**Kick-off: ready-built FPV racing quadcopter**

Club pilots keep asking our catalogue for a craft in the 5-inch class: four propellers, flown through gates by the picture from its own camera. Today they build from loose parts and lose evenings to it. We plan 300 a year at a middle price. Cost matters, but so does finishing the heat.

What it must do:

- Fly on standard 5-inch propellers with 5 mm bores.
- Run from the pilot's four-cell lithium pack, 14.8 V nominal and 16.8 V full, through an XT60 plug.
- Carry that pack and an action camera, 280 g together, strapped on by the pilot.
- Give full thrust of at least five times the flying weight, payload included.
- Weigh no more than 450 g without the payload.
- Travel with its propellers on in a case compartment 350 mm square.
- Take a 300 N push, up or down, at any motor mount with the body held, and not stay bent.
- Let the pilot set the flight camera's upward angle by hand, without tools, from 10° or less for practice to 45° or more for racing. It must hold in flight.
- Take the pilot's own video antenna on an SMA socket, 1/4-36 thread.
- Hold its main circuit boards on the common 30.5 mm square of M3 screws, so that pilots can fit their own.
- Allow a motor change without opening the body.
- Stop its motors from a switch on the pilot's radio, and by itself about a second after losing the radio.
- Fly in dry weather, from grass and gravel.

In-house and nearby we have moulding, sheet-metal work, circuit-board assembly, welding, machining, printing in several plastics and the usual coatings, besides trade suppliers of hobby electronics and hardware. None of them works fibre laminates.

# The design

**What the racing asks in newtons**

At the brief's limits the craft flies at 450 + 280 = 730 g, or 7.2 N. Five times that is 36 N, so each motor must give 9.0 N. I aim for 9.5 N. At about 6 g of acceleration the payload presses with 0.28 × 9.81 × 6 = 16.5 N, taken as 17 N. These loads are small. The 300 N push at a motor mount sizes the frame.

**Where four discs and a body fit**

The motors stand 180 mm apart across and 134 mm fore and aft. With 127 mm propellers that makes 307 × 261 mm over the discs. Front and rear discs clear each other by 7 mm, and the 42 mm body has 5.5 mm on each side.

A compact square of 134 mm would leave 7 mm between the left and right discs. The body would then stand in the path of the blades. A square of 180 mm still fits the case, but lengthens the plate by 46 mm: 42 × 46 × 4 mm of aluminium, 22 g for nothing.

The payload goes on top. Underneath, it would need legs longer than the pack is thick and would take every landing. The craft rests on its lower screw heads.

**One plate as the airframe**

Body and arms are one 4 mm plate. Bolted-on arms could be replaced singly, but need a second clamping plate: at 42 × 100 × 2 mm, another 24 g, plus joints that work loose. The price of my choice is that a badly bent arm scraps the plate.

The rear arms run straight across. The front arms sweep forward by 31°, which lengthens them from 69 to about 80 mm but brings their roots close to the boards, so the supply wires stay short.

Laminate would be lighter, but we can't get it cut. Recesses 3 mm deep in the underside take out about 38 g. On the arms they narrow towards the body, where bending grows. The worst section is 62 mm from the motor, with a section modulus of 47 mm³: 300 × 62 / 47 = 396 MPa. Aluminium 7075-T6 yields at about 500 MPa; 6061-T6, at about 275 MPa, would stay bent. So would a 3 mm plate, even unrecessed: 300 × 64 / 36 = 533 MPa, just before the arm widens into the body.

**Thrust, torque and current**

Moving air through a 127 mm disc at 9.5 N takes at least 9.5^1.5 / √(2 × 1.2 × 0.0127) = about 168 W. At an estimated 23,500 rpm that is 0.068 N m. A bought 2205 outrunner of 2300 rpm/V gives 4.15 mN m per ampere, so 0.11 N m at the 27 A to which its controller limits it. The propeller may therefore waste nearly 40% and still reach 9.5 N. The drive is direct. Full thrust is for bursts, as the motor is rated at 20 A.

Four motors draw up to 108 A. The XT60 plug is good for 180 A peak but only 60 A continuously, so the craft can't hold full throttle for long. The flight controller doesn't sense current, so I specify that its firmware enforces that by throttle: after a burst it lowers the ceiling of all four motors together, to the setting at which each takes 60 / 4 = 15 A from a full pack on the thrust stand. The safe length of a burst, and of the rest before the next one, has to be measured at the plug before release.

Each speed controller lies on its arm, 31 to 63 mm from the shaft and so almost wholly under the propeller's disc, in its wash. One four-way board in the body would be better protected, but would lose that cooling and put all four channels at risk together. Sleeve, underlay and tape insulate the controllers from the metal.

**A 35 mm storey for the electronics**

The power board and flight controller stand on nylon M3 hardware at 30.5 mm, centred between the motors. The flight controller's upper face is 20.6 mm above the plate and its mated plugs reach 27.9 mm, which leaves 7.1 mm for the wires to bend.

The video transmitter, 34.5 mm tall, stands upright at the rear with its SMA socket through the top plate. Its foot is keyed 1.5 mm into a seat in the lower plate, which takes the torque when the antenna is screwed on. Foam under it presses the socket's hexagon against the top plate.

Eight turned 6061 standoffs carry the 2 mm top plate. Between two rows, 61 mm apart, its narrowest section has 12 mm of metal: 17 × 61 / 4 / 8 mm³ = 32 MPa.

**A camera that clicks**

A friction clamp would need a key, or a knob close to the propellers, and could slip in a crash. I buy a 26 mm camera with pivot nubs and a small index pip on each side. Its housing has sprung side walls with notches at 5, 20, 35 and 50°. The notches are 2.4 mm wide on a pitch of 2.5 mm, so 15° is about the finest step they allow. The lens moves in a slot whose ends are the stops.

The pivot is 14 mm up because the case's corner swings 13.7 mm below it. The plate's nose runs about 10 mm ahead of the lens at its furthest forward, and the top plate is notched over it.

**Wires that survive a pulled plug**

The 14 AWG battery leads are tied to the lower plate, so a tug on the plug doesn't reach the solder pads. Throttle signals run in twisted pairs. The camera's lead has a hump of slack for tilting. The two receiver antennas rise through slots in the top plate and are held up by the tails of cable ties.

**Making 300 a year**

No piece needs its own mould or die. Both plates are milled from sheet and anodised; window corners of 3 mm radius suit a 6 mm cutter. The lower plate is cut from both sides, underside first. The standoffs are turned from bar. The camera housing is sintered in PA12, which forms its inner notches without cores, and then its pivot seats are reamed. The boards are etched and reflowed. Motors, propellers, camera, radios and hardware are bought.

**Building it and mending it**

Motors go on first, then the power board with all its wires already soldered. Controllers, receiver, flight controller, standoffs, camera, transmitter and top plate follow. Propellers come last, after the electrical test.

To change a motor, the pilot unwraps the arm's tape, unsolders three wires and undoes four screws from below. Lifting the top plate right away means freeing both receiver antennas and removing the video antenna and the rubber ring under it.

**Verdict on each target**

- Propellers: met, 127 mm on 5 mm shafts.
- Battery: met for bursts; 80 A at the motors' rated current exceeds the plug's continuous rating, so after a burst the firmware is to hold the four motors to 60 A. The burst's safe length is to be measured.
- Payload of 280 g: met, 32 MPa in the top plate, which yields at about 500 MPa.
- Thrust: 38 N is 5.3 times the 7.2 N at the mass limit, and 5.5 times the 6.9 N that I expect with wires and board components. To be tested on a thrust stand with the arm in place, as its drag in the wash isn't in that sum.
- Mass: the first estimate is 370 g. With both plates in aluminium the pieces add up to about 394 g before wires and the components on the boards, which leaves 56 g for both. The 6.9 N above allows them only about 30 g, a guess, so the target isn't shown as met until both are weighed. Past 56 g, the top plate must be thinned.
- Case: met, 307 × 261 mm in 350 mm square.
- 300 N at a motor mount: to be tested. The working above leaves a margin, but with local stress peaks I expect a front arm to yield at about 340 N.
- Camera angle: met, 5 to 50° where 10 to 45° is asked. Its hold in flight is to be tested.
- SMA socket and 30.5 mm board pattern: met, with a 1/4-36 thread and 3.2 mm holes for M3.
- Motor change: met, by four screws from below with the top plate left on.
- Motor stop: to be tested, as it depends on firmware still to be supplied.
- Dry weather, grass and gravel: to be tested. The body's sides are open and only shields guard the motor bearings.
- Price: not costed. Bought parts, machining and assembly have to be priced before release.

Three more hazards stay open. Hover needs about 10,000 rpm, or 167 turns a second, and I estimate that the arms ring at 154 and 169 Hz. Balanced propellers and gyro filtering only soften that: the arms need a thicker section, until both frequencies are clear of hover, and then an early flight test. The added metal comes out of the 56 g left for wires and board components. There is no main fuse, because one that blew would drop the craft. That is usual in racing craft, but a short circuit can start a fire. A fused adapter for power-up on the bench isn't in the model yet, and our catalogue has still to be asked whether it will sell a craft that flies without a fuse. The propellers are unguarded, so I specify an arming lock for the firmware: it may arm only with the throttle closed, and after power-up or a lost signal only once the switch has been set to off. Before release the lock has to be tried with the propellers off. It protects nobody in flight, so I must also ask whether guards are wanted.

design.py (build123d, millimetres) builds the pieces and their assembly, and ends with product, the parts list, where each made piece names the folder of its shop programs. Its other words: bodies: what moves as one, the first standing still; joins: how the copies of a body hold; joints: a tree, each at 0 in the pose drawn; holds_by: the pair that keeps a setting, or hand, or load; stops: copies that meet at the end of a range; cables: drawn only; order: each copy with the way it comes from, and how far; show: about six seconds of the product at work; in_place: wound, tied or threaded where it sits; carries: the load of its use; yearly: how many are made in a year; spec: the ratings, loads, sizes and flows of such a product; drives: what moves each axis; tools: tool points with their payload; balances: it walks, flies, swims or balances. Part 1 of 2:

FILE: design.py
"""FPV racing quadcopter for 5-inch propellers on an H-shaped frame. The nose points to -y, the craft's right side is -x."""
from math import asin, atan2, cos, degrees, hypot, radians, sin, tan

from build123d import *


UP = (Align.CENTER, Align.CENTER, Align.MIN)
DOWN = (Align.CENTER, Align.CENTER, Align.MAX)
SIDES = (-1, 1)

# ---- Screws
M3, M3_PITCH, M3_CLEAR = 3, 0.5, 3.2
M5, M5_PITCH = 5, 0.8
HEAD_D, HEAD_H, HEAD_KEY = 5.7, 1.65, 2  # ISO 7380 M3; the craft rests on these heads
HEX_M3 = 5.5
TOP_SCREW, BOTTOM_SCREW, MOTOR_SCREW = 6, 10, 8  # lengths

# ---- Frame
BOTTOM_T, TOP_T, GAP = 4, 2, 35
DECK = HEAD_H + BOTTOM_T  # upper face of the bottom plate
ROOF = DECK + GAP  # underside of the top plate
BODY_W, NOSE_Y, NOSE_R = 42, -93, 5
EDGE_BREAK = 0.3
MOTOR_X, MOTOR_Y = 90, 67
FRONT_SWEEP = 31
ARM_W, PAD_D = 24, 32
PAD_REACH, NECK_AT, PAD_BLEND, NECK_BLEND = 10, 26, 30, 12  # along the arm from the motor
CROTCH_R, WAIST_FRONT_R, WAIST_REAR_R = 5, 40, 15  # where the arms meet the body
# Each arm: the motor's place and the heading from it to the body; front right, front left, rear right, rear left
ARMS = [(-MOTOR_X, -MOTOR_Y, FRONT_SWEEP), (MOTOR_X, -MOTOR_Y, 180 - FRONT_SWEEP), (-MOTOR_X, MOTOR_Y, 0), (MOTOR_X, MOTOR_Y, 180)]
FOOT_SPANS, FOOT_TURN = (16, 19), 45  # 16 x 19 M3 motor foot, turned so that the leads run along the arm
SHAFT_HOLE = 8  # clears the E-clip
STACK_WINDOW = 22
RELIEF_W, RELIEF_Y = 7, (33, 52.5)  # for the transmitter's connector
WINDOW_R = 3
# Recesses in the underside bring the metal plate nearer a carbon one's weight; the arms' taper, so that they bear evenly along their length
RECESS_DEPTH = 3
ARM_RECESS = [(23, 8.5), (62, 4)]  # its ends: place along the arm, radius
BODY_RECESS_W, BODY_RECESSES = 27, [(-89, -37), (19, 42)]  # from y to y

POST_X, POST_ROWS = 17, (-72, -30.5, 30.5, 72)
POSTS = [(side * POST_X, y) for y in POST_ROWS for side in SIDES]
POST_D, POST_EDGE = 5, 0.2
POST_THREAD, POST_DRILL = 8, 10.5  # depths

EAR_Y, EAR_R, TAIL_Y, TAIL_BOW, TAIL_R = -77.5, 4.4, 77, 2.5, 4
NOTCH_Y, NOTCH_R = -59.5, 5  # cut back over the lens
WINDOW_W = 24
WINDOWS = [(-52.5, -36), (-26, -8.5), (-4, 14), (23, 43)]  # from y to y
LEAD_WINDOW_X, LEAD_WINDOW_Y = (-2, WINDOW_W / 2), (48, 68)
SLOT_W, SLOTS = 3, [(-52.5, -36), (-21.5, 9), (38, 63)]  # for ties and the battery strap
SPARE_HOLE_Y = 19
SMA_X, SMA_Y, SMA_D, SMA_HOLE = -8.7, 55, 6.35, 6.5  # SMA socket, 1/4-36

# ---- Motor 2205, heights above its foot
BASE_D, BASE_H, BASE_EDGE = 25.4, 4, 1
TUBE_D, SHOULDER_D = 11, 12.4
LEAD_NOTCH_W, LEAD_NOTCH_R, PHASE_Z, PHASE_PITCH, TAIL_END = 6, 7.5, 2.2, 1.8, 12
BEARING_BORE, BEARING_D, BEARING_W, BEARING_Z = 4, 9, 4, (1.6, 10.5)  # two bearings 684ZZ
INNER_RING_D, OUTER_RING_BORE = 5.6, 5.8
STATOR_D, STATOR_H, STATOR_Z, TEETH = 22, 5, 7.5, 12
YOKE_D, TOOTH_W, SHOE_T, SLOT_GAP = 13.2, 1.8, 0.8, 1.2
COIL_R, COIL_W, COIL_OVERHANG = (6.8, 10), 3.3, 1.5
POLES, MAGNET_W, MAGNET_H, AIR_GAP = 14, 4.2, 6, 0.25
BELL_D, RING_BORE, RING_Z = 27.5, 25.6, (5.2, 14.2)
CAP_RIM_Z, CAP_CROWN_Z, CAP_T, SPIGOT_H, SPOKES, SPOKE_W, VENT_R = 16.2, 17.6, 1.4, 0.8, 6, 2.2, (6.2, 11.8)
SEAT_D, SEAT_Z, SHAFT_TOP, SHAFT_THREAD = 11, 19, 33.3, 8.5  # the shaft ends flush, through the nut's nylon ring
COLLAR_D, COLLAR_Z, COLLAR_H = 7, 14.8, 1  # on the shaft, under the cap: takes the nut's pull
CLIP_GROOVE, CLIP_D, CLIP_T, SHIM_T = 3.2, 7, 0.6, 0.2  # DIN 6799 3.2
NUT_FLANGE, NUT_AF, NUT_HEX_H, NUT_H = 11.8, 8, 5, 7

# ---- Propeller 5 x 4 x 3
PROP_D, BLADES = 127, 3
HUB_D, HUB_H, HUB_BORE, HUB_DRAFT = 13.4, 7.5, 5.1, 0.6
POCKET_W, POCKET_ARC, POCKET_DEPTH = 1.4, 70, 5.6  # core the hub out from below
NOSE_LAND, TAIL_LAND, EDGE_BULGE = 0.6, 0.3, 0.12  # leading and trailing edges
HUB_EDGE_R = 0.7
# Blade sections from root to tip: trailing edge (x, y, z), leading edge (x, y, z), thickness, camber
BLADE_ROWS = [
    ((4, -3.6, 1), (4, 3.8, 5.8), 5.6, 0.2),  # the root flares into the hub
    ((8, -3.9, 0.9), (8, 5, 5.8), 3.5, 0.2),
    ((13, -4.7, 0.8), (13, 6.3, 5.9), 2.2, 0.4),
    ((21, -6.2, 0.6), (21, 7.6, 6.0), 1.5, 0.7),
    ((31, -7.0, 0.7), (31, 8.6, 6.1), 1.3, 0.8),
    ((41, -6.7, 1.1), (41, 8.8, 6.1), 1.1, 0.8),
    ((51, -5.2, 2.0), (50, 8.5, 6.1), 1, 0.6),
    ((58, -3.9, 3.1), (57, 7.9, 5.8), 0.85, 0.4),
    ((PROP_D / 2 - 0.2, -2.6, 3.9), (60.5, 6.2, 5.4), 0.7, 0.2),
]
PROP_ANGLES = (52.5, 131, 183, -14)
SPINS = (1, -1, -1, 1)  # 1: anticlockwise from above

# ---- Camera and its housing
PIVOT_Y, PIVOT_H = -60, 14
TILTS = (5, 20, 35, 50)  # the four notches; the camera sits in the last
CASE_W, CASE_FRONT, CASE_BACK, CASE_WALL = 26, 8, 5, 1.2  # depths from the pivot
NUB_D, NUB_L, NUB_EDGE = 5, 1.9, 0.2
PIP_AT, PIP_H, PIP_TIP_R, PIP_TAPER = (-9, -3), 1.4, 0.4, 30  # the index pip on each side, below and behind the nub
SENSOR_W, SENSOR_T, SENSOR_Z = 24.6, 1.2, -2
LENS_THREAD, LENS_PITCH, LENS_D, LENS_BACK, LENS_HEAD, LENS_FRONT, GLASS_D = 12, 0.5, 14, 5, 15.5, 22.5, 10  # M12 x 0.5 lens
HOLDER_D, HOLDER_END, LOCK_RING_D, LOCK_RING_T = 15, 11, 16, 2
CAMERA_PLUG_AT, CAMERA_PLUG = 7, (6.5, 3.2, 3)  # 3-pin JST 1.25 on the back
HOOD_R, HOOD_Y, HOOD_H, HOOD_BACK, HOOD_EDGE_R = 20.7, -59, 12.4, -52, 1  # the front's arc and its centre
FRONT_WALL, HOUSING_WALL, HOUSING_ROOM, HOUSING_H = 1.8, 2.5, 26.4, 33.3
HOOD_RIB = (2.5, 4.3)  # across the hood's back, between the roots of the cheeks
COLUMN_D, COLUMN_SLIT, COLUMN_SLIT_TURN = 8.6, 1.2, 50
COLUMN_BORE, COLUMN_RELIEF, COLUMN_LAND = POST_D - 0.1, POST_D + 0.4, 6  # each slit column springs onto its standoff at both ends
# Nylon doesn't yield round the lens as soft TPU does: the scallops clear it, and the side walls are sprung cheeks whose notches take the pips
SCALLOP_W, SCALLOP_L = LENS_D + 1.2, LENS_D + 0.4
CHEEK_Y, CHEEK_ROOT, CHEEK_FOOT, CHEEK_SLIT = -66.5, 28, 1, 0.9  # front edge, heights of its ends
NOTCH_DEPTH, NOTCH_FLANK, NOTCH_L = 1, 40, 4  # the pip bends each cheek 0.3 in a notch and 1.2 on a crest
NUB_SEAT, NUB_CATCH, NUB_RAMP = NUB_D + 0.03, 1.2, 9  # reamed in line

# ---- Board stack: M3 on the standard 30.5 square
BOARD_W, BOARD_T, BOARD_R, STACK_PITCH = 36, 1.6, 2.5, 30.5
STACK = [(sx * STACK_PITCH / 2, sy * STACK_PITCH / 2) for sx in SIDES for sy in SIDES]
STACK_NUT_H, SPACER_H, STACK_SCREW, STACK_TOP_SCREW = 2.4, 15, 15, 8
POWER_Z = DECK + STACK_NUT_H
CONTROL_Z = POWER_Z + BOARD_T + SPACER_H
HEADER_PITCH = 2.54
WIRE_HOLE, LEAD_HOLE = 2, 2.2  # plated, in the pads for 18 and 14 AWG
MOTOR_AMPS = 27  # the most that a speed controller lets its motor draw
# Solder pads of the power board
BATTERY_PADS = [(side * 3.8, 10.8) for side in SIDES]  # plus, minus
ESC_END_PAD, ESC_SIDE_PAD = (9.5, 15.2), (15.2, 9)  # mirrored to the four corners
EDGE_ROW = 15.8
FEED_PADS = [(EDGE_ROW, k * HEADER_PITCH) for k in (-1, 0, 1)]  # 5 V, ground, battery sense
VTX_PADS = [(-EDGE_ROW, k * HEADER_PITCH / 2) for k in SIDES]  # 12 V, ground
CAMERA_PADS = [(-4.5 + k * HEADER_PITCH, -EDGE_ROW) for k in (0, 1)]  # 12 V, ground
# Upright JST GH sockets of the flight controller, keyed and latched
SOCKET_PITCH, SOCKET_ROW = 1.25, 14.4
SOCKET_BODY, PLUG_BODY, PLUG_H = (4.5, 4.2, 4), (2.5, 2.6, 5.7), 7.3  # length beyond the poles, depth, height; height when mated
# Poles, place and turn
FEED_SOCKET, RECEIVER_SOCKET, THROTTLE_SOCKET = (3, SOCKET_ROW, 0, 270), (4, 3.5, -SOCKET_ROW, 180), (8, 0, SOCKET_ROW, 0)
THROTTLE_PAIRS = (-1, 1, -3, 3)  # middle of each arm's pair, in pitches from the socket's middle

# ---- Speed controllers, along the arm from the motor
ESC_L, ESC_W, ESC_T, ESC_R, ESC_AT = 32, 18, 1.2, 1, 47
ESC_BELOW, ESC_ABOVE = 1.7, 2.6  # room for parts and wires
UNDERLAY_T, SHRINK_T = 0.3, 0.3
ESC_Z = UNDERLAY_T + SHRINK_T + ESC_BELOW
PHASE_PADS = [(-13.9, k * 5.8) for k in (-1, 0, 1)]
SUPPLY_PADS = [(13.4, k * 5.6) for k in SIDES]  # plus, minus
THROTTLE_PADS = [(14.3, k * 0.9) for k in SIDES]  # signal, ground
# Tape wrap: place along the arm, half width and height of its hollow above the arm, thickness of the turns that begin there
TAPE_ROWS = [(27.5, 7.6, 4.8, 0.2), (34, 8.8, 6.2, 0.4), (38, 9.3, ESC_Z + ESC_T + ESC_ABOVE + SHRINK_T, 0.6), (57, 9.3, ESC_Z + ESC_T + ESC_ABOVE + SHRINK_T, 0.4), (63, 8.6, 6.2, 0.4)]
TAPE_R = 2.5
TAPE_FLARE = (0, 0, 0, 0.4, 3.1)  # the rear arms widen into the body under the tape

# ---- Radios
RECEIVER, RECEIVER_Y, FOAM_T = (16, 22, 4), -32, 1
CAMERA_LEAD_AT, CAMERA_SLEEVE_L, CAMERA_WIRE_PITCH = (-2.5, -26.5), 6, 1.25  # the camera's lead is held on the receiver's back
VTX_T, VTX_W, VTX_R = 10, 22, 3
SMA_ABOVE = 6.3
SMA_HEX, SMA_HEX_H = 8, 2
# The transmitter's foot is keyed in a seat of the deck and stuck to a foam pad, which presses the socket's hexagon against the top plate
VTX_SEAT_DEPTH, VTX_SEAT_PLAY = 2.5, 0.1
VTX_PAD, VTX_PAD_FREE, VTX_PAD_AT = (9, 12, 1), 1.5, 4.3  # as squeezed, its free thickness, and its middle behind the socket
VTX_FOOT = DECK - VTX_SEAT_DEPTH + VTX_PAD[2]
VTX_H = ROOF - SMA_HEX_H - VTX_FOOT
VTX_PLUG, VTX_PLUG_AT = (6, 6, 2.4), -7  # ahead of the socket
ORING_BORE, ORING_CORD = 6, 1  # no seal: a cushion under the video antenna's nut
TIE_W, TIE_T, TIE_Y, TIE_HEAD = 2.5, 1, -39, (5, 4.7, 3.8)
TIE_ROOT = (19, 4)  # middle of the head: from the centre line, and above the top plate
# Tails, right and left: lean from upright, lean after the knee, length to the knee, length after it, bow below the knee
TAILS = {-1: (30, 37, 49, 48, 0.8), 1: (38, 40, 58, 41, 1.4)}
ANTENNA_D, ANTENNA_SLEEVE_L, ANTENNA_SLEEVE_AT = 1.1, 37, 1

# ---- Battery lead: XT60 male plug
XT60_W, XT60_T, XT60_H, XT60_KEY, XT60_WALL, XT60_MOUTH = 15.6, 8.2, 16, 2.6, 0.8, 8
PIN_PITCH, PIN_D, CUP_D, CUP_L = 7.2, 3.5, 4.2, 4
PLUG_AT, PLUG_TURN = (7.2, 61.5, 77), (-11, -3.5, -50)
LEAD_D, LEAD_SLEEVE_L, LEAD_PITCH = 3.5, 22, 4.5
LEAD_TIE_X, LEAD_TIE_Y = 5, 38  # a tie through the bottom plate takes the pull off the solder pads
LEAD_TIE_HOLES = [(LEAD_TIE_X + side * (LEAD_D + TIE_T - 0.1), LEAD_TIE_Y) for side in SIDES]
SUPPLY_D, PHASE_D, SIGNAL_D = 2.2, 1.6, 1.1  # 18, 20 and 28 AWG


def foot_holes():
    """The motor foot's four holes; x runs along the arm."""
    return [tuple(Vector(span / 2, 0).rotate(Axis.Z, FOOT_TURN + 90 * k))[:2] for k, span in enumerate(FOOT_SPANS * 2)]


def on_arm(arm, along=0, z=DECK):
    x, y, heading = arm
    return Location((x, y, z), (0, 0, heading)) * Location((along, 0, 0))


def nearest(sketch, x, y):
    return sketch.vertices().sort_by_distance((x, y, 0))[0]


# ======== Frame
def arm_outline():
    with BuildSketch() as arm:
        edge = [(0, PAD_D / 2), (PAD_REACH, PAD_D / 2), (NECK_AT, ARM_W / 2), (MOTOR_X + ARM_W / 2, ARM_W / 2)]
        Polygon(*edge, *[(x, -y) for x, y in reversed(edge)], align=None)
        fillet(arm.vertices().group_by(Axis.X)[1], PAD_BLEND)
        fillet([nearest(arm, NECK_AT, side * ARM_W / 2) for side in SIDES], NECK_BLEND)
        Circle(PAD_D / 2)
    return arm.sketch


def bottom_plate_outline():
    half, tail = BODY_W / 2, MOTOR_Y + ARM_W / 2
    root_y = -MOTOR_Y + (MOTOR_X - half) * sin(radians(FRONT_SWEEP)) / cos(radians(FRONT_SWEEP))
    root_half = ARM_W / 2 / cos(radians(FRONT_SWEEP))
    arm = arm_outline()
    with BuildSketch() as plate:
        with Locations((0, (NOSE_Y + tail) / 2)):
            Rectangle(BODY_W, tail - NOSE_Y)
        with Locations(*[on_arm(a, z=0) for a in ARMS]):
            add(arm)
        for y, radius in ((NOSE_Y, NOSE_R), (root_y - root_half, CROTCH_R), (root_y + root_half, WAIST_FRONT_R), (tail - ARM_W, WAIST_REAR_R)):
            fillet([nearest(plate, side * half, y) for side in SIDES], radius)
        RectangleRounded(STACK_WINDOW, STACK_WINDOW, WINDOW_R, mode=Mode.SUBTRACT)
        with Locations((SMA_X, sum(RELIEF_Y) / 2)):
            RectangleRounded(RELIEF_W, RELIEF_Y[1] - RELIEF_Y[0], WINDOW_R, mode=Mode.SUBTRACT)
    return plate.sketch


def recess_outlines():
    (wide_at, wide), (narrow_at, narrow) = ARM_RECESS
    spoke = Vector(0, 1).rotate(Axis.Z, -degrees(asin((wide - narrow) / (narrow_at - wide_at))))
    a, b = Vector(wide_at, 0) + spoke * wide, Vector(narrow_at, 0) + spoke * narrow
    with BuildSketch() as drop:
        with BuildLine():
            Line(a, b)
            ThreePointArc(b, (narrow_at + narrow, 0), (b.X, -b.Y))
            Line((b.X, -b.Y), (a.X, -a.Y))
            ThreePointArc((a.X, -a.Y), (wide_at - wide, 0), a)
        make_face()
    with BuildSketch() as recesses:
        with Locations(*[on_arm(arm, z=0) for arm in ARMS]):
            add(drop.sketch)
        for y0, y1 in BODY_RECESSES:
            with Locations((0, (y0 + y1) / 2)):
                RectangleRounded(BODY_RECESS_W, y1 - y0, WINDOW_R)
    return recesses.sketch


def transmitter_seat_outline():
    with BuildSketch() as seat:
        with Locations((SMA_X, SMA_Y)):
            RectangleRounded(VTX_T + 2 * VTX_SEAT_PLAY, VTX_W + 2 * VTX_SEAT_PLAY, VTX_R + VTX_SEAT_PLAY)
    return seat.sketch


def make_bottom_plate():
    outline, recesses, seat = bottom_plate_outline(), recess_outlines(), transmitter_seat_outline()
    with BuildPart() as plate:
        extrude(outline, amount=BOTTOM_T, dir=(0, 0, 1))
        extrude(recesses, amount=RECESS_DEPTH, dir=(0, 0, 1), mode=Mode.SUBTRACT)
        with BuildSketch(Plane.XY.offset(BOTTOM_T)):
            add(seat)
        extrude(amount=-VTX_SEAT_DEPTH, mode=Mode.SUBTRACT)
        with Locations(*POSTS, *STACK, *LEAD_TIE_HOLES):
            Hole(M3_CLEAR / 2)
        with Locations(*[on_arm(a, z=0) for a in ARMS]):
            Hole(SHAFT_HOLE / 2)
            with Locations(*foot_holes()):
                Hole(M3_CLEAR / 2)
    return plate.part


def top_plate_outline():
    half = BODY_W / 2
    inner = half - 2 * EAR_R
    with BuildSketch() as plate:
        with BuildLine():
            Polyline((-half, TAIL_Y), (-half, EAR_Y + EAR_R))
            ThreePointArc((-half, EAR_Y + EAR_R), (EAR_R - half, EAR_Y), (-inner, EAR_Y + EAR_R))
            FilletPolyline((-inner, EAR_Y + EAR_R), (-inner, NOTCH_Y), (inner, NOTCH_Y), (inner, EAR_Y + EAR_R), radius=NOTCH_R)
            ThreePointArc((inner, EAR_Y + EAR_R), (half - EAR_R, EAR_Y), (half, EAR_Y + EAR_R))
            Polyline((half, EAR_Y + EAR_R), (half, TAIL_Y))
            ThreePointArc((half, TAIL_Y), (0, TAIL_Y + TAIL_BOW), (-half, TAIL_Y))
        make_face()
        fillet([nearest(plate, side * half, TAIL_Y) for side in SIDES], TAIL_R)
        for (x0, x1), (y0, y1) in [((-WINDOW_W / 2, WINDOW_W / 2), rows) for rows in WINDOWS] + [(LEAD_WINDOW_X, LEAD_WINDOW_Y)]:
            with Locations(((x0 + x1) / 2, (y0 + y1) / 2)):
                RectangleRounded(x1 - x0, y1 - y0, WINDOW_R, mode=Mode.SUBTRACT)
        for y0, y1 in SLOTS:
            with Locations(*[(side * POST_X, (y0 + y1) / 2) for side in SIDES]):
                SlotOverall(y1 - y0, SLOT_W, rotation=90, mode=Mode.SUBTRACT)
    return plate.sketch


SPARE_HOLES = [(side * STACK_PITCH / 2, SPARE_HOLE_Y) for side in SIDES]


def make_top_plate():
    outline = top_plate_outline()
    with BuildPart() as plate:
        extrude(outline, amount=TOP_T, dir=(0, 0, 1))
        with Locations(*POSTS, *SPARE_HOLES):
            Hole(M3_CLEAR / 2)
        with Locations((SMA_X, SMA_Y)):
            Hole(SMA_HOLE / 2)
    return plate.part


def make_standoff():
    core = M3 - M3_PITCH
    with BuildPart() as post:
        Cylinder(POST_D / 2, GAP, align=UP)
        chamfer(post.edges().filter_by(GeomType.CIRCLE), POST_EDGE)
        with Locations(Location((0, 0, GAP)), Location((0, 0, 0), (180, 0, 0))):
            CounterSinkHole(M3 / 2, M3 / 2 + POST_EDGE, POST_THREAD, 90)
            Hole(core / 2, POST_DRILL)
    return post.part


# ======== Camera
def hood_profile(inset):
    """The housing's front, seen from the side: upright at the foot, then an arc that runs back under the top plate."""
    radius = HOOD_R - inset
    with BuildSketch(Plane.YZ) as profile:
        with BuildLine():
            Polyline((HOOD_Y, HOOD_H + radius), (HOOD_BACK, HOOD_H + radius), (HOOD_BACK, 0), (HOOD_Y - radius, 0), (HOOD_Y - radius, HOOD_H))
            CenterArc((HOOD_Y, HOOD_H), radius, 90, 90)
        make_face()
    return profile.sketch


def sight(tilt):
    """The camera's line of sight, from its pivot, in the housing."""
    return Location((0, PIVOT_Y, PIVOT_H), (90 - tilt, 0, 0))


def make_camera_housing():
    outside, room = hood_profile(0), hood_profile(FRONT_WALL)
    columns, inner, nub_end = POSTS[:2], HOUSING_ROOM / 2, CASE_W / 2 + NUB_L
    cheek_w, ear_lead = HOOD_BACK - CHEEK_Y, POST_ROWS[0] - EAR_Y - EAR_R
    pip_r, pip_turn = hypot(*PIP_AT), degrees(atan2(*PIP_AT))
    with BuildPart() as notch:  # points away from the pivot along y
        with BuildSketch(Plane.XZ.offset(-pip_r)):
            flank = NOTCH_DEPTH / tan(radians(NOTCH_FLANK))
            Polygon((inner, -flank), (inner + NOTCH_DEPTH, 0), (inner, flank), (-inner, flank), (-inner - NOTCH_DEPTH, 0), (-inner, -flank), align=None)
        extrude(amount=NOTCH_L / 2, both=True)
    with BuildPart() as bore:
        with BuildSketch(Plane.XZ):
            half = [(0, 0), (COLUMN_RELIEF / 2 + 0.2, 0), (COLUMN_BORE / 2, 0.8), (COLUMN_BORE / 2, COLUMN_LAND), (COLUMN_RELIEF / 2, COLUMN_LAND + 1)]
            Polygon(*half, *[(r, HOUSING_H - z) for r, z in reversed(half)], align=None)
        revolve(axis=Axis.Z)
    with BuildPart() as housing:
        extrude(outside, amount=inner + HOUSING_WALL, both=True)
        fillet([e for e in housing.edges() if abs(e.center().X) > inner and e.center().Y < HOOD_BACK and e.center().Z > 0], HOOD_EDGE_R)
        with BuildSketch():
            with Locations(*[(x, y - ear_lead / 2) for x, y in columns]):
                SlotCenterToCenter(ear_lead, COLUMN_D, rotation=90)
        extrude(amount=HOUSING_H)
        extrude(room, amount=inner, both=True, mode=Mode.SUBTRACT)
        with Locations((0, HOOD_BACK, HOOD_H + HOOD_R)):
            Box(HOUSING_ROOM, *HOOD_RIB, align=(Align.CENTER, Align.MAX, Align.MAX))
        with BuildSketch(Plane.YZ):  # frees the cheeks from the columns and the deck
            with Locations((CHEEK_Y - CHEEK_SLIT / 2, 0)):
                SlotOverall(2 * CHEEK_ROOT, CHEEK_SLIT, rotation=90)
                Rectangle(cheek_w + CHEEK_SLIT, CHEEK_FOOT, align=(Align.MIN, Align.MIN))
        extrude(amount=BODY_W / 2, both=True, mode=Mode.SUBTRACT)
        with Locations(*columns):
            add(bore.part, mode=Mode.SUBTRACT)
        for side, (x, y) in zip(SIDES, columns):  # relief cuts, so that the standoffs can be withdrawn
            with Locations(Location((x, y, 0), (0, 0, 90 - side * COLUMN_SLIT_TURN))):
                Box(COLUMN_D / 2, COLUMN_SLIT, HOUSING_H, align=(Align.MIN, Align.CENTER, Align.MIN), mode=Mode.SUBTRACT)
        for tilt in TILTS:  # overlapping bores make the scalloped slot, whose ends are the stops
            with BuildSketch(Plane(sight(tilt))):
                Ellipse(SCALLOP_W / 2, SCALLOP_L / 2)
            extrude(amount=LENS_FRONT + HOUSING_WALL, mode=Mode.SUBTRACT)
        with Locations(*[sight(tilt) * Location((0, 0, 0), (90 - pip_turn, 0, 0)) for tilt in TILTS]):
            add(notch.part, mode=Mode.SUBTRACT)
        with Locations(Location((0, PIVOT_Y, PIVOT_H), (0, 90, 0))):
            Cylinder(NUB_SEAT / 2, BODY_W, mode=Mode.SUBTRACT)
        with BuildSketch(Plane(sight(TILTS[-1]) * Location((0, 0, 0), (-90, 0, 0)))):  # ramps along which the nubs spread the cheeks and click in
            ramp = [(nub_end - NUB_CATCH, 0), (nub_end - NUB_CATCH, NUB_D / 2 + 0.5), (nub_end + 0.1, NUB_RAMP), (nub_end + 0.1, 2 * NUB_RAMP)]
            Polygon(*ramp, *[(-x, y) for x, y in reversed(ramp)], align=None)
        extrude(amount=NUB_D / 2 + 0.2, both=True, mode=Mode.SUBTRACT)
    return housing.part


def make_camera_case():
    """The camera's z is its line of sight, its origin the pivot."""
    with BuildPart() as pip:
        with BuildSketch(Plane.XZ):
            with BuildLine():
                brow = Vector(0, PIP_H - PIP_TIP_R) + Vector(PIP_TIP_R, 0).rotate(Axis.Z, PIP_TAPER)
                Polyline((0, PIP_H), (0, 0), (brow.X + brow.Y * tan(radians(PIP_TAPER)), 0), brow)
                TangentArc((0, PIP_H), brow, tangent=(1, 0))
            make_face()
        revolve(axis=Axis.Z)
    with BuildPart() as case:
        with BuildSketch(Plane.XY.offset(-CASE_BACK)):
            RectangleRounded(CASE_W, CASE_W, 2.5)
        extrude(amount=CASE_BACK + CASE_FRONT)
        chamfer(case.edges().group_by(Axis.Z)[-1] + case.edges().group_by(Axis.Z)[0], 0.8)
        Cylinder(HOLDER_D / 2, HOLDER_END, align=UP)
        with BuildSketch(Plane.YZ):
            Circle(NUB_D / 2)
        extrude(amount=CASE_W / 2 + NUB_L, both=True)
        chamfer(case.edges().group_by(Axis.X)[0] + case.edges().group_by(Axis.X)[-1], NUB_EDGE)
        with Locations(*[Location((side * CASE_W / 2, *PIP_AT), (0, side * 90, 0)) for side in SIDES]):
            add(pip.part)
        with BuildSketch(Plane.XY.offset(CASE_WALL - CASE_BACK)):
            RectangleRounded(CASE_W - 2 * CASE_WALL, CASE_W - 2 * CASE_WALL, 1.3)
        extrude(amount=CASE_BACK + CASE_FRONT - 2 * CASE_WALL, mode=Mode.SUBTRACT)
        with BuildSketch(Plane.XY.offset(SENSOR_Z)):  # the case's halves grip the board's rim
            RectangleRounded(SENSOR_W, SENSOR_W, 1.8)
        extrude(amount=SENSOR_T, mode=Mode.SUBTRACT)
        Cylinder(LENS_THREAD / 2, HOLDER_END, align=UP, mode=Mode.SUBTRACT)
    return case.part


def make_camera_sensor_board():
    with BuildPart() as board:
        with BuildSketch(Plane.XY.offset(SENSOR_Z)):
            RectangleRounded(SENSOR_W, SENSOR_W, 1.8)
        extrude(amount=SENSOR_T)
        with Locations((0, 0, SENSOR_Z + SENSOR_T)):
            Box(10, 10, 1.8, align=UP)  # 1/3 inch CCD
    return board.part


def make_camera_lens():
    with BuildPart() as lens:
        with BuildSketch(Plane.XZ):
            Polygon((3, LENS_BACK), (LENS_THREAD / 2, LENS_BACK), (LENS_THREAD / 2, LENS_HEAD - 0.5), (LENS_D / 2, LENS_HEAD), (LENS_D / 2, LENS_FRONT - 0.3), (LENS_D / 2 - 0.3, LENS_FRONT),
                    (GLASS_D / 2, LENS_FRONT), (GLASS_D / 2 - 0.7, LENS_FRONT - 0.8), (GLASS_D / 2 - 0.7, LENS_FRONT - 3), (3, LENS_FRONT - 3), align=None)
        revolve(axis=Axis.Z)
    return lens.part


def make_camera_glass():
    radius, back = GLASS_D / 2 - 0.7, LENS_FRONT - 3
    with BuildPart() as glass:
        with BuildSketch(Plane.XZ):
            with BuildLine():
                Polyline((0, LENS_FRONT - 0.2), (0, back), (radius, back), (radius, LENS_FRONT - 1.2))
                TangentArc((0, LENS_FRONT - 0.2), (radius, LENS_FRONT - 1.2), tangent=(1, 0))
            make_face()
        revolve(axis=Axis.Z)
    return glass.part


def make_camera_lock_ring():
    with BuildPart() as collar:
        with BuildSketch(Plane.XY.offset(HOLDER_END)):
            Circle(LOCK_RING_D / 2)
            Circle(LENS_THREAD / 2, mode=Mode.SUBTRACT)
            with PolarLocations(LOCK_RING_D / 2 + 0.3, 12):
                Circle(0.8, mode=Mode.SUBTRACT)
        extrude(amount=LOCK_RING_T)
    return collar.part


def make_camera_plug():
    with BuildPart() as plug:
        with Locations((0, CAMERA_PLUG_AT, -CASE_BACK)):
            Box(*CAMERA_PLUG, align=DOWN)
            with Locations((0, CAMERA_PLUG[1] / 2, 0)):
                Box(1.5, 1, CAMERA_PLUG[2], align=DOWN)  # polarising key
    return plug.part


# ======== Motor, bought as a unit; x runs along the arm
def make_motor_base():
    lower, upper = BEARING_Z
    with BuildPart() as base:
        Cylinder(BASE_D / 2, BASE_H, align=UP)
        chamfer(base.edges().group_by(Axis.Z)[0], BASE_EDGE)
        chamfer(base.edges().group_by(Axis.Z)[-1], BASE_EDGE / 2)
        Cylinder(SHOULDER_D / 2, STATOR_Z, align=UP)
        Cylinder(TUBE_D / 2, upper + BEARING_W, align=UP)
        Hole(BEARING_D / 2 - 0.6)
        Cylinder(BEARING_D / 2, lower + BEARING_W, align=UP, mode=Mode.SUBTRACT)
        with Locations((0, 0, upper)):
            Cylinder(BEARING_D / 2, BEARING_W, align=UP, mode=Mode.SUBTRACT)
        with Locations(*foot_holes()):
            Hole(M3 / 2)
        with PolarLocations((BASE_D + SHOULDER_D) / 4 - 0.3, 3, 90, 270):
            Hole(2.2)  # cooling air
        with Locations((LEAD_NOTCH_R, 0, PHASE_Z - PHASE_D / 2 - 0.2)):
            Box(BASE_D, LEAD_NOTCH_W, BASE_H, align=(Align.MIN, Align.CENTER, Align.MIN), mode=Mode.SUBTRACT)
    return base.part


def make_motor_stator():
    with BuildPart() as stator:
        with BuildSketch(Plane.XY.offset(STATOR_Z)):
            Circle(STATOR_D / 2)
            Circle(STATOR_D / 2 - SHOE_T, mode=Mode.SUBTRACT)
            with PolarLocations(STATOR_D / 2, TEETH, 180 / TEETH):
                Rectangle(3 * SHOE_T, SLOT_GAP, mode=Mode.SUBTRACT)
            with PolarLocations(0, TEETH):
                Rectangle((STATOR_D - SHOE_T) / 2, TOOTH_W, align=(Align.MIN, Align.CENTER))
            Circle(YOKE_D / 2)
            Circle(TUBE_D / 2, mode=Mode.SUBTRACT)
        extrude(amount=STATOR_H)
    return stator.part


def make_motor_windings():
    inner, outer = COIL_R
    bottom = STATOR_Z - COIL_OVERHANG
    with BuildPart() as coil:
        with BuildSketch(Plane.YZ.offset(inner)):
            with Locations((0, STATOR_Z + STATOR_H / 2)):
                SlotOverall(STATOR_H + 2 * COIL_OVERHANG, COIL_W, rotation=90)
                Rectangle(TOOTH_W, STATOR_H, mode=Mode.SUBTRACT)
        extrude(amount=outer - inner)
    with BuildPart() as windings:
        with BuildSketch(Plane.XY.offset(bottom - 0.5)):  # the links from coil to coil
            Circle(outer - 0.6)
            Circle(LEAD_NOTCH_R + 0.4, mode=Mode.SUBTRACT)
        extrude(amount=1)
        with PolarLocations(0, TEETH):
            add(coil.part)
        with Locations(*[(LEAD_NOTCH_R + 1.1, k * PHASE_PITCH, PHASE_Z) for k in (-1, 0, 1)]):  # the three phase tails
            Cylinder(0.5, bottom - PHASE_Z, align=UP)
            with Locations((-0.6, 0, 0)):
                Box(TAIL_END - LEAD_NOTCH_R - 0.5, 1.2, 1.2, align=(Align.MIN, Align.CENTER, Align.CENTER))
    return windings.part


def ring(outside, bore, height):
    with BuildPart() as part:
        Cylinder(outside / 2, height, align=UP)
        Hole(bore / 2)
    return part.part


def make_bearing_inner_ring():
    return ring(INNER_RING_D, BEARING_BORE, BEARING_W)


def make_bearing_outer_ring():
    return ring(BEARING_D, OUTER_RING_BORE, BEARING_W)


def make_motor_shim():
    return ring(INNER_RING_D, BEARING_BORE, SHIM_T)


def make_motor_clip():
    with BuildPart() as clip:
        with BuildSketch():
            Circle(CLIP_D / 2)
            Circle(CLIP_GROOVE / 2, mode=Mode.SUBTRACT)
            Polygon((0, 0), (CLIP_D / 2, -CLIP_D / 2), (CLIP_D, 0), (CLIP_D / 2, CLIP_D / 2), align=None, mode=Mode.SUBTRACT)
        extrude(amount=CLIP_T)
    return clip.part


CLIP_Z = BEARING_Z[0] - SHIM_T - CLIP_T


def make_motor_shaft():
    shoulder = BEARING_Z[1] + BEARING_W
    with BuildPart() as shaft:
        with Locations((0, 0, 0.2)):
            Cylinder(BEARING_BORE / 2, shoulder, align=UP)
        with Locations((0, 0, shoulder)):
            Cylinder(M5 / 2, SHAFT_TOP - shoulder, align=UP)
            Cylinder(INNER_RING_D / 2, COLLAR_Z - shoulder, align=UP)
        with Locations((0, 0, COLLAR_Z)):
            Cylinder(COLLAR_D / 2, COLLAR_H, align=UP)
        chamfer(shaft.edges().group_by(Axis.Z)[-1], 0.5)
        with BuildSketch(Plane.XY.offset(CLIP_Z)):
            Circle(BEARING_BORE)
            Circle(CLIP_GROOVE / 2, mode=Mode.SUBTRACT)
        extrude(amount=CLIP_T, mode=Mode.SUBTRACT)
    return shaft.part


def make_motor_bell():
    rim, spigot, top = BELL_D / 2, RING_BORE / 2, RING_Z[1]
    with BuildSketch() as vents:
        Circle(VENT_R[1])
        Circle(VENT_R[0], mode=Mode.SUBTRACT)
        with PolarLocations(0, SPOKES):
            Rectangle(rim, SPOKE_W, align=(Align.MIN, Align.CENTER), mode=Mode.SUBTRACT)
        fillet(vents.vertices(), 1.4)
    with BuildPart() as bell:
        with BuildSketch(Plane.XZ):
            Polygon((M5 / 2, SEAT_Z), (M5 / 2, COLLAR_Z + COLLAR_H), (SEAT_D / 2 - 0.5, COLLAR_Z + COLLAR_H), (SEAT_D / 2, CAP_CROWN_Z - CAP_T), (spigot - 0.8, CAP_RIM_Z - CAP_T), (spigot - 0.8, top - SPIGOT_H),
                    (spigot, top - SPIGOT_H), (spigot, top), (rim, top), (rim, CAP_RIM_Z - 1.3), (rim - 0.4, CAP_RIM_Z - 0.5), (rim - 1.2, CAP_RIM_Z), (SEAT_D / 2, CAP_CROWN_Z), (SEAT_D / 2, SEAT_Z), align=None)
        revolve(axis=Axis.Z)
        extrude(vents.sketch, amount=SEAT_Z, mode=Mode.SUBTRACT)
    return bell.part


def make_motor_flux_ring():
    with BuildPart() as flux:
        with BuildSketch(Plane.XY.offset(RING_Z[0])):
            Circle(BELL_D / 2)
            Circle(RING_BORE / 2, mode=Mode.SUBTRACT)
        extrude(amount=RING_Z[1] - RING_Z[0])
        chamfer(flux.edges().filter_by(GeomType.CIRCLE).group_by(SortBy.RADIUS)[-1], 0.3)
    return flux.part


def make_motor_magnet():
    with BuildPart() as magnet:
        with BuildSketch(Plane.XY.offset(STATOR_Z + (STATOR_H - MAGNET_H) / 2)):
            Circle(RING_BORE / 2)
            Circle(STATOR_D / 2 + AIR_GAP, mode=Mode.SUBTRACT)
            Rectangle(BELL_D, MAGNET_W, align=(Align.MIN, Align.CENTER), mode=Mode.INTERSECT)
        extrude(amount=MAGNET_H)
    return magnet.part


# ======== Propellers, bought
def blade_line(row, hand):
    """Trailing edge, middle and leading edge of a section's camber line."""
    tail, nose = (Vector(x, hand * y, z) for x, y, z in row[:2])
    return tail, (tail + nose) / 2 + Vector(0, 0, row[3]), nose


def blade_section(row, hand):
    line = blade_line(row, hand)
    upper, lower = ([p + Vector(0, 0, way * t / 2) for p, t in zip(line, (TAIL_LAND, row[2], NOSE_LAND))] for way in (1, -1))
    chord = line[2] - line[0]
    bulge = Vector(chord.X, chord.Y).normalized() * EDGE_BULGE
    nose, tail = Edge.make_three_point_arc(upper[2], line[2] + bulge, lower[2]), Edge.make_three_point_arc(lower[0], line[0] - bulge, upper[0])
    return Face(Wire([Edge.make_spline(upper), nose, Edge.make_spline(lower[::-1]), tail]))


def propeller(hand):
    sections = [blade_section(row, hand) for row in BLADE_ROWS]
    taper = HUB_H * sin(radians(HUB_DRAFT))
    with BuildPart() as blade:
        loft(sections)
    with BuildPart() as pocket:
        with BuildSketch(Plane.XZ):
            with Locations(((HUB_D + HUB_BORE) / 4, 0)):
                Trapezoid(POCKET_W, POCKET_DEPTH, 89, align=(Align.CENTER, Align.MIN))
        revolve(axis=Axis.Z, revolution_arc=POCKET_ARC)
        with PolarLocations((HUB_D + HUB_BORE) / 4, 2, 0, 2 * POCKET_ARC):
            Cone(POCKET_W / 2, POCKET_W / 2 - POCKET_DEPTH * cos(radians(89)) / sin(radians(89)), POCKET_DEPTH, align=UP)
        fillet(pocket.faces().sort_by(Axis.Z)[-1].edges(), 0.45)
    with BuildPart() as prop:
        Cone(HUB_D / 2, HUB_D / 2 - taper, HUB_H, align=UP)
        fillet(prop.edges().group_by(Axis.Z)[-1], HUB_EDGE_R)
        with PolarLocations(0, BLADES):
            add(blade.part)
        Hole(HUB_BORE / 2)
        with PolarLocations(0, BLADES, 180 / BLADES - POCKET_ARC / 2):  # a rib stays behind each blade's root
            add(pocket.part, mode=Mode.SUBTRACT)
    return prop.part


def make_propeller_ccw():
    return propeller(1)


def make_propeller_cw():
    return propeller(-1)


def make_propeller_nut():
    with BuildPart() as nut:
        with BuildSketch():
            RegularPolygon(NUT_AF / 2, 6, major_radius=False)
        extrude(amount=NUT_HEX_H)
        Cone(NUT_AF / 2 + 1.7 * NUT_HEX_H, NUT_AF / 2, NUT_HEX_H, align=UP, mode=Mode.INTERSECT)
        with BuildSketch(Plane.XZ):  # flange, and the collar rolled over the nylon ring
            Polygon((0, 0), (NUT_FLANGE / 2, 0), (NUT_FLANGE / 2, 0.9), (NUT_AF / 2 - 0.2, 1.9), (NUT_AF / 2 - 0.2, NUT_H - 0.6), (NUT_AF / 2 - 0.8, NUT_H),
                    (M5 / 2 + 0.3, NUT_H), (M5 / 2 + 0.3, NUT_H - 0.5), (0, NUT_H - 0.5), align=None)
        revolve(axis=Axis.Z)
        Hole(M5 / 2)
    return nut.part


# ======== Boards
def stack_board():
    with BuildPart() as board:
        with BuildSketch():
            RectangleRounded(BOARD_W, BOARD_W, BOARD_R)
            with Locations(*STACK):
                Circle(M3_CLEAR / 2, mode=Mode.SUBTRACT)
        extrude(amount=BOARD_T)
    return board.part


def make_power_board():
    blank = stack_board()
    with BuildPart() as board:
        add(blank)
        with Locations(*BATTERY_PADS):
            Hole(LEAD_HOLE / 2)
        with Locations(*[(sx * x, sy * y) for x, y in (ESC_END_PAD, ESC_SIDE_PAD) for sx in SIDES for sy in SIDES]):
            Hole(WIRE_HOLE / 2)
    return board.part


def make_flight_controller():
    return stack_board()


def lead_plug(poles):
    with BuildPart() as plug:
        with Locations((0, 0, PLUG_H)):
            Box((poles - 1) * SOCKET_PITCH + PLUG_BODY[0], *PLUG_BODY[1:], align=DOWN)
            with Locations((0, PLUG_BODY[1] / 2, 0)):
                Box(2, 1, PLUG_BODY[2], align=DOWN)  # latch, which also keys it
    return plug.part


def lead_socket(poles):
    plug = lead_plug(poles)
    with BuildPart() as socket:
        Box((poles - 1) * SOCKET_PITCH + SOCKET_BODY[0], *SOCKET_BODY[1:], align=UP)
        add(plug, mode=Mode.SUBTRACT)
    return socket.part


def make_feed_socket():
    return lead_socket(FEED_SOCKET[0])


def make_feed_plug():
    return lead_plug(FEED_SOCKET[0])


def make_receiver_socket():
    return lead_socket(RECEIVER_SOCKET[0])


def make_receiver_plug():
    return lead_plug(RECEIVER_SOCKET[0])


def make_throttle_socket():
    return lead_socket(THROTTLE_SOCKET[0])


def make_throttle_plug():
    return lead_plug(THROTTLE_SOCKET[0])


def make_speed_controller():
    with BuildPart() as board:
        with BuildSketch():
            RectangleRounded(ESC_L, ESC_W, ESC_R)
            with Locations(*PHASE_PADS, *SUPPLY_PADS):
                Circle(WIRE_HOLE / 2, mode=Mode.SUBTRACT)
        extrude(amount=ESC_T)
    return board.part


ESC_SLEEVE_L = TAPE_ROWS[3][0] - TAPE_ROWS[2][0]


def make_esc_sleeve():
    height = ESC_BELOW + ESC_T + ESC_ABOVE
    with BuildPart() as sleeve:
        with BuildSketch(Plane.YZ):
            with Locations((0, SHRINK_T + height / 2)):
                RectangleRounded(ESC_W + 2 * SHRINK_T, height + 2 * SHRINK_T, 1 + SHRINK_T)
                RectangleRounded(ESC_W, height, 1, mode=Mode.SUBTRACT)
        extrude(amount=ESC_SLEEVE_L / 2, both=True)
    return sleeve.part


def make_esc_underlay():
    with BuildPart() as underlay:
        Box(ESC_L, 19, UNDERLAY_T, align=UP)
    return underlay.part


def tape_section(row, thickness, flare, side):
    """A section of the wrap round arm and controller, or of its hollow; the arm is wider by flare on that side."""
    x, half, height = row[:3]
    left, right = (-ARM_W / 2 - thickness - flare * (side < 0), ARM_W / 2 + thickness + flare * (side > 0))
    with BuildSketch(Plane.YZ.offset(x)) as section:
        Polygon((left, -BOTTOM_T - thickness), (right, -BOTTOM_T - thickness), (right, thickness), (half + thickness, height + thickness),
                (-half - thickness, height + thickness), (left, thickness), align=None)
        fillet(section.vertices().group_by(Axis.Y)[-1], TAPE_R + thickness)
    return section.sketch


def tape_wrap(side):
    rows = list(zip(TAPE_ROWS, TAPE_FLARE))
    turns = [[tape_section(row, a[0][3], flare, side) for row, flare in (a, b)] for a, b in zip(rows, rows[1:])]
    hollow = [tape_section(row, 0, flare, side) for row, flare in rows]
    with BuildPart() as wrap:
        for ends in turns:
            loft(ends, ruled=True)
        loft(hollow, ruled=True, mode=Mode.SUBTRACT)
    return wrap.part


def make_front_tape():
    return tape_wrap(0)


def make_rear_right_tape():
    return tape_wrap(-1)


def make_rear_left_tape():
    return tape_wrap(1)


# ======== Radios
def make_receiver():
    with BuildPart() as receiver:
        Box(*RECEIVER, align=UP)
        fillet(receiver.edges().filter_by(Axis.Y), 1)
    return receiver.part


def make_receiver_pad():
    with BuildPart() as pad:
        Box(RECEIVER[0] - 2, RECEIVER[1] - 2, FOAM_T, align=UP)
    return pad.part


def make_camera_lead_sleeve():
    with BuildPart() as sleeve:
        with BuildSketch(Plane.XZ):
            with Locations((0, SHRINK_T + CAMERA_WIRE_PITCH / 2)):
                RectangleRounded(3 * CAMERA_WIRE_PITCH + 2 * SHRINK_T, CAMERA_WIRE_PITCH + 2 * SHRINK_T, 0.8)
                SlotOverall(3 * CAMERA_WIRE_PITCH, CAMERA_WIRE_PITCH, mode=Mode.SUBTRACT)
        extrude(amount=CAMERA_SLEEVE_L / 2, both=True)
    return sleeve.part


def make_transmitter():
    with BuildPart() as body:
        with BuildSketch():
            RectangleRounded(VTX_T, VTX_W, VTX_R)
        extrude(amount=VTX_H)
        fillet(body.edges().group_by(Axis.Z)[-1], 1)
        with BuildSketch(Plane.YZ.offset(VTX_T / 2)):  # channel button under the sleeve
            with Locations((-VTX_W / 4, VTX_H / 2 + 2)):
                RectangleRounded(4, 5, 1)
        extrude(amount=1)
    return body.part


def make_transmitter_socket():
    top = VTX_H + SMA_HEX_H + TOP_T + SMA_ABOVE
    with BuildPart() as socket:
        with BuildSketch(Plane.XY.offset(VTX_H)):
            RegularPolygon(SMA_HEX / 2, 6, major_radius=False, rotation=30)
        extrude(amount=SMA_HEX_H)
        with Locations((0, 0, VTX_H)):
            Cylinder(SMA_D / 2, top - VTX_H - 1, align=UP)
            chamfer(socket.edges().group_by(Axis.Z)[-1], 0.3)
            Cylinder(SMA_D / 2 - 0.5, top - VTX_H, align=UP)
        with Locations((0, 0, top)):
            CounterBoreHole(0.45, 2.3, 1.9, 5)
    return socket.part


def make_transmitter_plug():
    with BuildPart() as plug:
        Box(*VTX_PLUG, align=DOWN)
        fillet(plug.edges().filter_by(Axis.Z), 0.5)
    return plug.part


def make_transmitter_pad():
    with BuildPart() as pad:
        Box(*VTX_PAD, align=DOWN)
        fillet(pad.edges().filter_by(Axis.Z), VTX_R)
    return pad.part


def make_socket_ring():
    with BuildPart() as oring:
        Torus((ORING_BORE + ORING_CORD) / 2, ORING_CORD / 2)
    return oring.part


def tail_points(side):
    """Head, knee and tip of a tie's tail as (x, z), outward from the centre line and above the top plate."""
    first, second, lower, upper, _ = TAILS[side]
    root = Vector(*TIE_ROOT)
    knee = root + Vector(0, lower).rotate(Axis.Z, -first)
    return root, knee, knee + Vector(0, upper).rotate(Axis.Z, -second)


def antenna_tie(side):
    """A cable tie closed round the strip between slot and edge, its tail left standing."""
    inner, outer = POST_X + SLOT_W / 2, BODY_W / 2
    root, knee, tip = tail_points(side)
    first, second, _, upper, bow = TAILS[side]
    with BuildPart() as tie:
        with BuildSketch(Plane.XZ) as strap:
            Polygon((inner - TIE_T, -TOP_T - TIE_T), (outer + TIE_T, -TOP_T - TIE_T), (outer + TIE_T, 1), (root.X + 1, root.Y), (inner - TIE_T, root.Y), align=None)
            fillet(strap.vertices().group_by(Axis.Y)[0], TIE_T)
            Polygon((inner, -TOP_T), (outer, -TOP_T), (outer, 0.6), (inner, root.Y - 1.5), align=None, mode=Mode.SUBTRACT)
            SlotArc(Edge.make_three_point_arc(root, (root + knee) / 2 + Vector(-bow, 0).rotate(Axis.Z, -first), knee), TIE_T)
            with Locations((knee + tip) / 2):
                SlotCenterToCenter(upper, TIE_T, rotation=90 - second)
        extrude(amount=TIE_W / 2, both=True)
        with Locations(Location((root.X, 0, root.Y), (0, first, 0))):
            Box(*TIE_HEAD)
    return tie.part

def make_right_antenna_tie():
    return antenna_tie(-1)


def make_left_antenna_tie():
    return antenna_tie(1)


def make_antenna_sleeve():
    """Shrunk round the tail, which runs along z, and the antenna on its +x side."""
    with BuildPart() as sleeve:
        with BuildSketch() as section:
            with Locations((ANTENNA_D / 2 + 0.05, 0)):
                RectangleRounded(TIE_T + ANTENNA_D + 0.1 + 2 * SHRINK_T, TIE_W + 2 * SHRINK_T, 0.9)
            Rectangle(TIE_T, TIE_W, mode=Mode.SUBTRACT)
            with Locations(((TIE_T + ANTENNA_D) / 2, 0)):
                Circle(ANTENNA_D / 2 + 0.1, mode=Mode.SUBTRACT)
        extrude(amount=ANTENNA_SLEEVE_L)
    return sleeve.part


# ======== Battery plug
def xt60_outline(inset):
    x, y = XT60_W / 2 - inset, XT60_T / 2 - inset
    key = XT60_KEY - 0.6 * inset
    with BuildSketch() as outline:
        Polygon((-x, y), (-x, -y), (x - key, -y), (x, key - y), (x, y - key), (x - key, y), align=None)  # keyed at the minus end
    return outline.sketch


def make_plug_housing():
    outside, mouth = xt60_outline(0), xt60_outline(XT60_WALL)
    with BuildPart() as housing:
        extrude(outside, amount=XT60_H)
        fillet(housing.edges().filter_by(Axis.Z), 0.5)
        with BuildSketch(Plane.XY.offset(XT60_H - XT60_MOUTH)):
            add(mouth)
        extrude(amount=XT60_MOUTH, mode=Mode.SUBTRACT)
        with Locations(*[(-1.2, side * XT60_T / 2, 0) for side in SIDES]):  # finger grips
            Box(10.5, 1, 6, align=UP, mode=Mode.SUBTRACT)
        with GridLocations(PIN_PITCH, 0, 2, 1):
            Hole(PIN_D / 2)
    return housing.part


def make_plug_contact():
    with BuildPart() as contact:
        Cylinder(PIN_D / 2, XT60_H - 1, align=UP)
        chamfer(contact.edges().group_by(Axis.Z)[-1], 0.5)
        with Locations((0, 0, XT60_H)):
            Box(0.4, PIN_D + 1, 6, align=DOWN, mode=Mode.SUBTRACT)
        Cylinder(CUP_D / 2, CUP_L, align=DOWN)
        with Locations((0, 0, -CUP_L)):
            Cylinder(LEAD_D / 2 + 0.05, CUP_L - 1, align=UP, mode=Mode.SUBTRACT)  # solder cup
    return contact.part


LEAD_DRAW = (PIN_PITCH - LEAD_PITCH) / 2  # each lead comes this much nearer the other along its sleeve


def make_lead_sleeve():
    def rings(wall):
        return [Face(Wire.make_circle(d / 2 + wall, Plane((x, 0, z)))) for d, x, z in ((CUP_D, 0, 0), (CUP_D, 0, -CUP_L), (LEAD_D + 0.1, -0.1, -CUP_L - 2), (LEAD_D + 0.1, -LEAD_DRAW, -LEAD_SLEEVE_L))]

    outside, inside = rings(SHRINK_T), rings(0)
    with BuildPart() as sleeve:
        loft(outside, ruled=True)
        loft(inside, ruled=True, mode=Mode.SUBTRACT)
    return sleeve.part


def make_battery_lead_tie():
    """Round both leads and through the bottom plate, its tail cut off; the origin is on the deck."""
    web = BOTTOM_T - RECESS_DEPTH
    with BuildPart() as tie:
        with BuildSketch(Plane.XZ) as strap:
            with Locations((0, (LEAD_D - web) / 2)):
                Rectangle(2 * (LEAD_D + TIE_T), LEAD_D + web + 2 * TIE_T)
                fillet(strap.vertices(), TIE_T)
                Rectangle(2 * LEAD_D, LEAD_D + web, mode=Mode.SUBTRACT)
        extrude(amount=TIE_W / 2, both=True)
        with Locations((0, 0, LEAD_D)):
            Box(*TIE_HEAD, align=UP)
    return tie.part


# ======== Fasteners
def button_screw(length):
    with BuildPart() as screw:
        with BuildSketch(Plane.XZ):
            with BuildLine():
                Polyline((1.2, HEAD_H), (0, HEAD_H), (0, -length), (M3 / 2 - 0.35, -length), (M3 / 2, 0.35 - length), (M3 / 2, 0), (HEAD_D / 2, 0), (HEAD_D / 2, 0.25))
                RadiusArc((1.2, HEAD_H), (HEAD_D / 2, 0.25), 3)
            make_face()
        revolve(axis=Axis.Z)
        with BuildSketch(Plane.XY.offset(HEAD_H)):
            RegularPolygon(HEAD_KEY / 2, 6, major_radius=False)
        extrude(amount=-1.1, mode=Mode.SUBTRACT)
    return screw.part


def hexagon(height):
    with BuildPart() as part:
        with BuildSketch():
            RegularPolygon(HEX_M3 / 2, 6, major_radius=False)
            Circle(M3 / 2, mode=Mode.SUBTRACT)
        extrude(amount=height)
    return part.part


def make_top_screw():
    return button_screw(TOP_SCREW)


def make_bottom_screw():
    return button_screw(BOTTOM_SCREW)


def make_motor_screw():
    return button_screw(MOTOR_SCREW)


def make_stack_screw():
    return button_screw(STACK_SCREW)


def make_stack_top_screw():
    return button_screw(STACK_TOP_SCREW)


def make_stack_nut():
    return hexagon(STACK_NUT_H)


def make_stack_spacer():
    return hexagon(SPACER_H)


# ======== Places
MOTORS = [on_arm(arm) for arm in ARMS]
ROTORS = [Location((x, y, DECK), (0, 0, angle)) for (x, y, _), angle in zip(ARMS, PROP_ANGLES)]
ESCS = [on_arm(arm, ESC_AT, DECK + ESC_Z) for arm in ARMS]
CAMERA = Location((0, PIVOT_Y, DECK + PIVOT_H), (90 - TILTS[-1], 0, 0))
FEED_PORT, RECEIVER_PORT, THROTTLE_PORT = (Location((x, y, CONTROL_Z + BOARD_T), (0, 0, turn)) for _, x, y, turn in (FEED_SOCKET, RECEIVER_SOCKET, THROTTLE_SOCKET))
RECEIVER_TOP = DECK + FOAM_T + RECEIVER[2]
CAMERA_SLEEVE = Location((*CAMERA_LEAD_AT, RECEIVER_TOP))
TRANSMITTER = Location((SMA_X, SMA_Y, VTX_FOOT))
PLUG = Location(PLUG_AT, PLUG_TURN)
CONTACTS = [PLUG * Location((side * PIN_PITCH / 2, 0, 0), (0, 0, 90 - 90 * side)) for side in SIDES]
TIES = {side: Location((0, TIE_Y, ROOF + TOP_T), (0, 0, 90 - 90 * side)) for side in SIDES}
ANTENNA_SLEEVES = {side: TIES[side] * Location((tail_points(side)[1].X, 0, tail_points(side)[1].Y), (0, TAILS[side][1], 0)) * Location((0, 0, ANTENNA_SLEEVE_AT)) for side in SIDES}
FROM_BELOW = Location((0, 0, -BOTTOM_T), (180, 0, 0))  # a screw head under the deck

if __name__ == "__main__":
    standoff, top_screw, bottom_screw, motor_screw = make_standoff(), make_top_screw(), make_bottom_screw(), make_motor_screw()
    base, stator, windings, inner_ring, outer_ring = make_motor_base(), make_motor_stator(), make_motor_windings(), make_bearing_inner_ring(), make_bearing_outer_ring()
    shaft, bell, flux_ring, magnet, shim, clip = make_motor_shaft(), make_motor_bell(), make_motor_flux_ring(), make_motor_magnet(), make_motor_shim(), make_motor_clip()
    ccw, cw, nut = make_propeller_ccw(), make_propeller_cw(), make_propeller_nut()
    stack_screw, stack_top_screw, stack_nut, spacer = make_stack_screw(), make_stack_top_screw(), make_stack_nut(), make_stack_spacer()
    esc, esc_sleeve, underlay, front_tape = make_speed_controller(), make_esc_sleeve(), make_esc_underlay(), make_front_tape()
    antenna_sleeve, contact, lead_sleeve = make_antenna_sleeve(), make_plug_contact(), make_lead_sleeve()
    assembly = Compound(children=[
        Location((0, 0, HEAD_H)) * make_bottom_plate(),  # Bottom plate-1
        Location((0, 0, ROOF)) * make_top_plate(),  # Top plate-1
        *[Location((x, y, DECK)) * standoff for x, y in POSTS],  # Standoff
        *[Location((x, y, ROOF + TOP_T)) * top_screw for x, y in POSTS],  # Top screw
        *[Location((x, y, DECK)) * FROM_BELOW * bottom_screw for x, y in POSTS],  # Bottom screw
        Location((0, 0, DECK)) * make_camera_housing(),  # Camera housing-1
        CAMERA * make_camera_case(),  # Camera case-1
        CAMERA * make_camera_sensor_board(),  # Camera sensor board-1
        CAMERA * make_camera_lens(),  # Camera lens-1
        CAMERA * make_camera_glass(),  # Camera glass-1
        CAMERA * make_camera_lock_ring(),  # Camera lock ring-1
        CAMERA * make_camera_plug(),  # Camera plug-1
        *[place * base for place in MOTORS],  # Motor base
        *[place * stator for place in MOTORS],  # Motor stator
        *[place * windings for place in MOTORS],  # Motor windings
        *[place * Location((0, 0, z)) * outer_ring for place in MOTORS for z in BEARING_Z],  # Motor bearing outer ring
        *[place * Location((0, 0, z)) * inner_ring for place in ROTORS for z in BEARING_Z],  # Motor bearing inner ring
        *[place * shaft for place in ROTORS],  # Motor shaft
        *[place * bell for place in ROTORS],  # Motor bell
        *[place * flux_ring for place in ROTORS],  # Motor flux ring
        *[place * pole * magnet for place in ROTORS for pole in PolarLocations(0, POLES)],  # Motor magnet
        *[place * Location((0, 0, CLIP_Z + CLIP_T)) * shim for place in ROTORS],  # Motor shim
        *[place * Location((0, 0, CLIP_Z)) * clip for place in ROTORS],  # Motor clip
        *[place * Location(hole) * FROM_BELOW * motor_screw for place in MOTORS for hole in foot_holes()],  # Motor screw
        *[place * Location((0, 0, SEAT_Z)) * ccw for place, spin in zip(ROTORS, SPINS) if spin > 0],  # Propeller CCW
        *[place * Location((0, 0, SEAT_Z)) * cw for place, spin in zip(ROTORS, SPINS) if spin < 0],  # Propeller CW
        *[Location((x, y, DECK + SEAT_Z + HUB_H), (0, 0, 30)) * nut for x, y, _ in ARMS],  # Propeller nut
        *[Location((x, y, DECK)) * FROM_BELOW * stack_screw for x, y in STACK],  # Stack screw
        *[Location((x, y, DECK), (0, 0, 30)) * stack_nut for x, y in STACK],  # Stack nut
        Location((0, 0, POWER_Z)) * make_power_board(),  # Power board-1
        *[Location((x, y, POWER_Z + BOARD_T), (0, 0, 30)) * spacer for x, y in STACK],  # Stack spacer
        Location((0, 0, CONTROL_Z)) * make_flight_controller(),  # Flight controller-1
        FEED_PORT * make_feed_socket(),  # Feed socket-1
        FEED_PORT * make_feed_plug(),  # Feed plug-1
        RECEIVER_PORT * make_receiver_socket(),  # Receiver socket-1
        RECEIVER_PORT * make_receiver_plug(),  # Receiver plug-1
        THROTTLE_PORT * make_throttle_socket(),  # Throttle socket-1
        THROTTLE_PORT * make_throttle_plug(),  # Throttle plug-1
        *[Location((x, y, CONTROL_Z + BOARD_T)) * stack_top_screw for x, y in STACK],  # Stack top screw
        *[on_arm(arm, ESC_AT) * underlay for arm in ARMS],  # ESC underlay
        *[on_arm(arm, TAPE_ROWS[2][0] + ESC_SLEEVE_L / 2, DECK + UNDERLAY_T) * esc_sleeve for arm in ARMS],  # ESC sleeve
        *[place * esc for place in ESCS],  # Speed controller
        *[place * front_tape for place in MOTORS[:2]],  # Front tape
        MOTORS[2] * make_rear_right_tape(),  # Rear right tape-1
        MOTORS[3] * make_rear_left_tape(),  # Rear left tape-1
        Location((0, RECEIVER_Y, DECK)) * make_receiver_pad(),  # Receiver pad-1
        Location((0, RECEIVER_Y, DECK + FOAM_T)) * make_receiver(),  # Receiver-1
        CAMERA_SLEEVE * make_camera_lead_sleeve(),  # Camera lead sleeve-1
        TRANSMITTER * make_transmitter(),  # Video transmitter-1
        TRANSMITTER * make_transmitter_socket(),  # Transmitter socket-1
        TRANSMITTER * Location((0, VTX_PLUG_AT, 0)) * make_transmitter_plug(),  # Transmitter plug-1
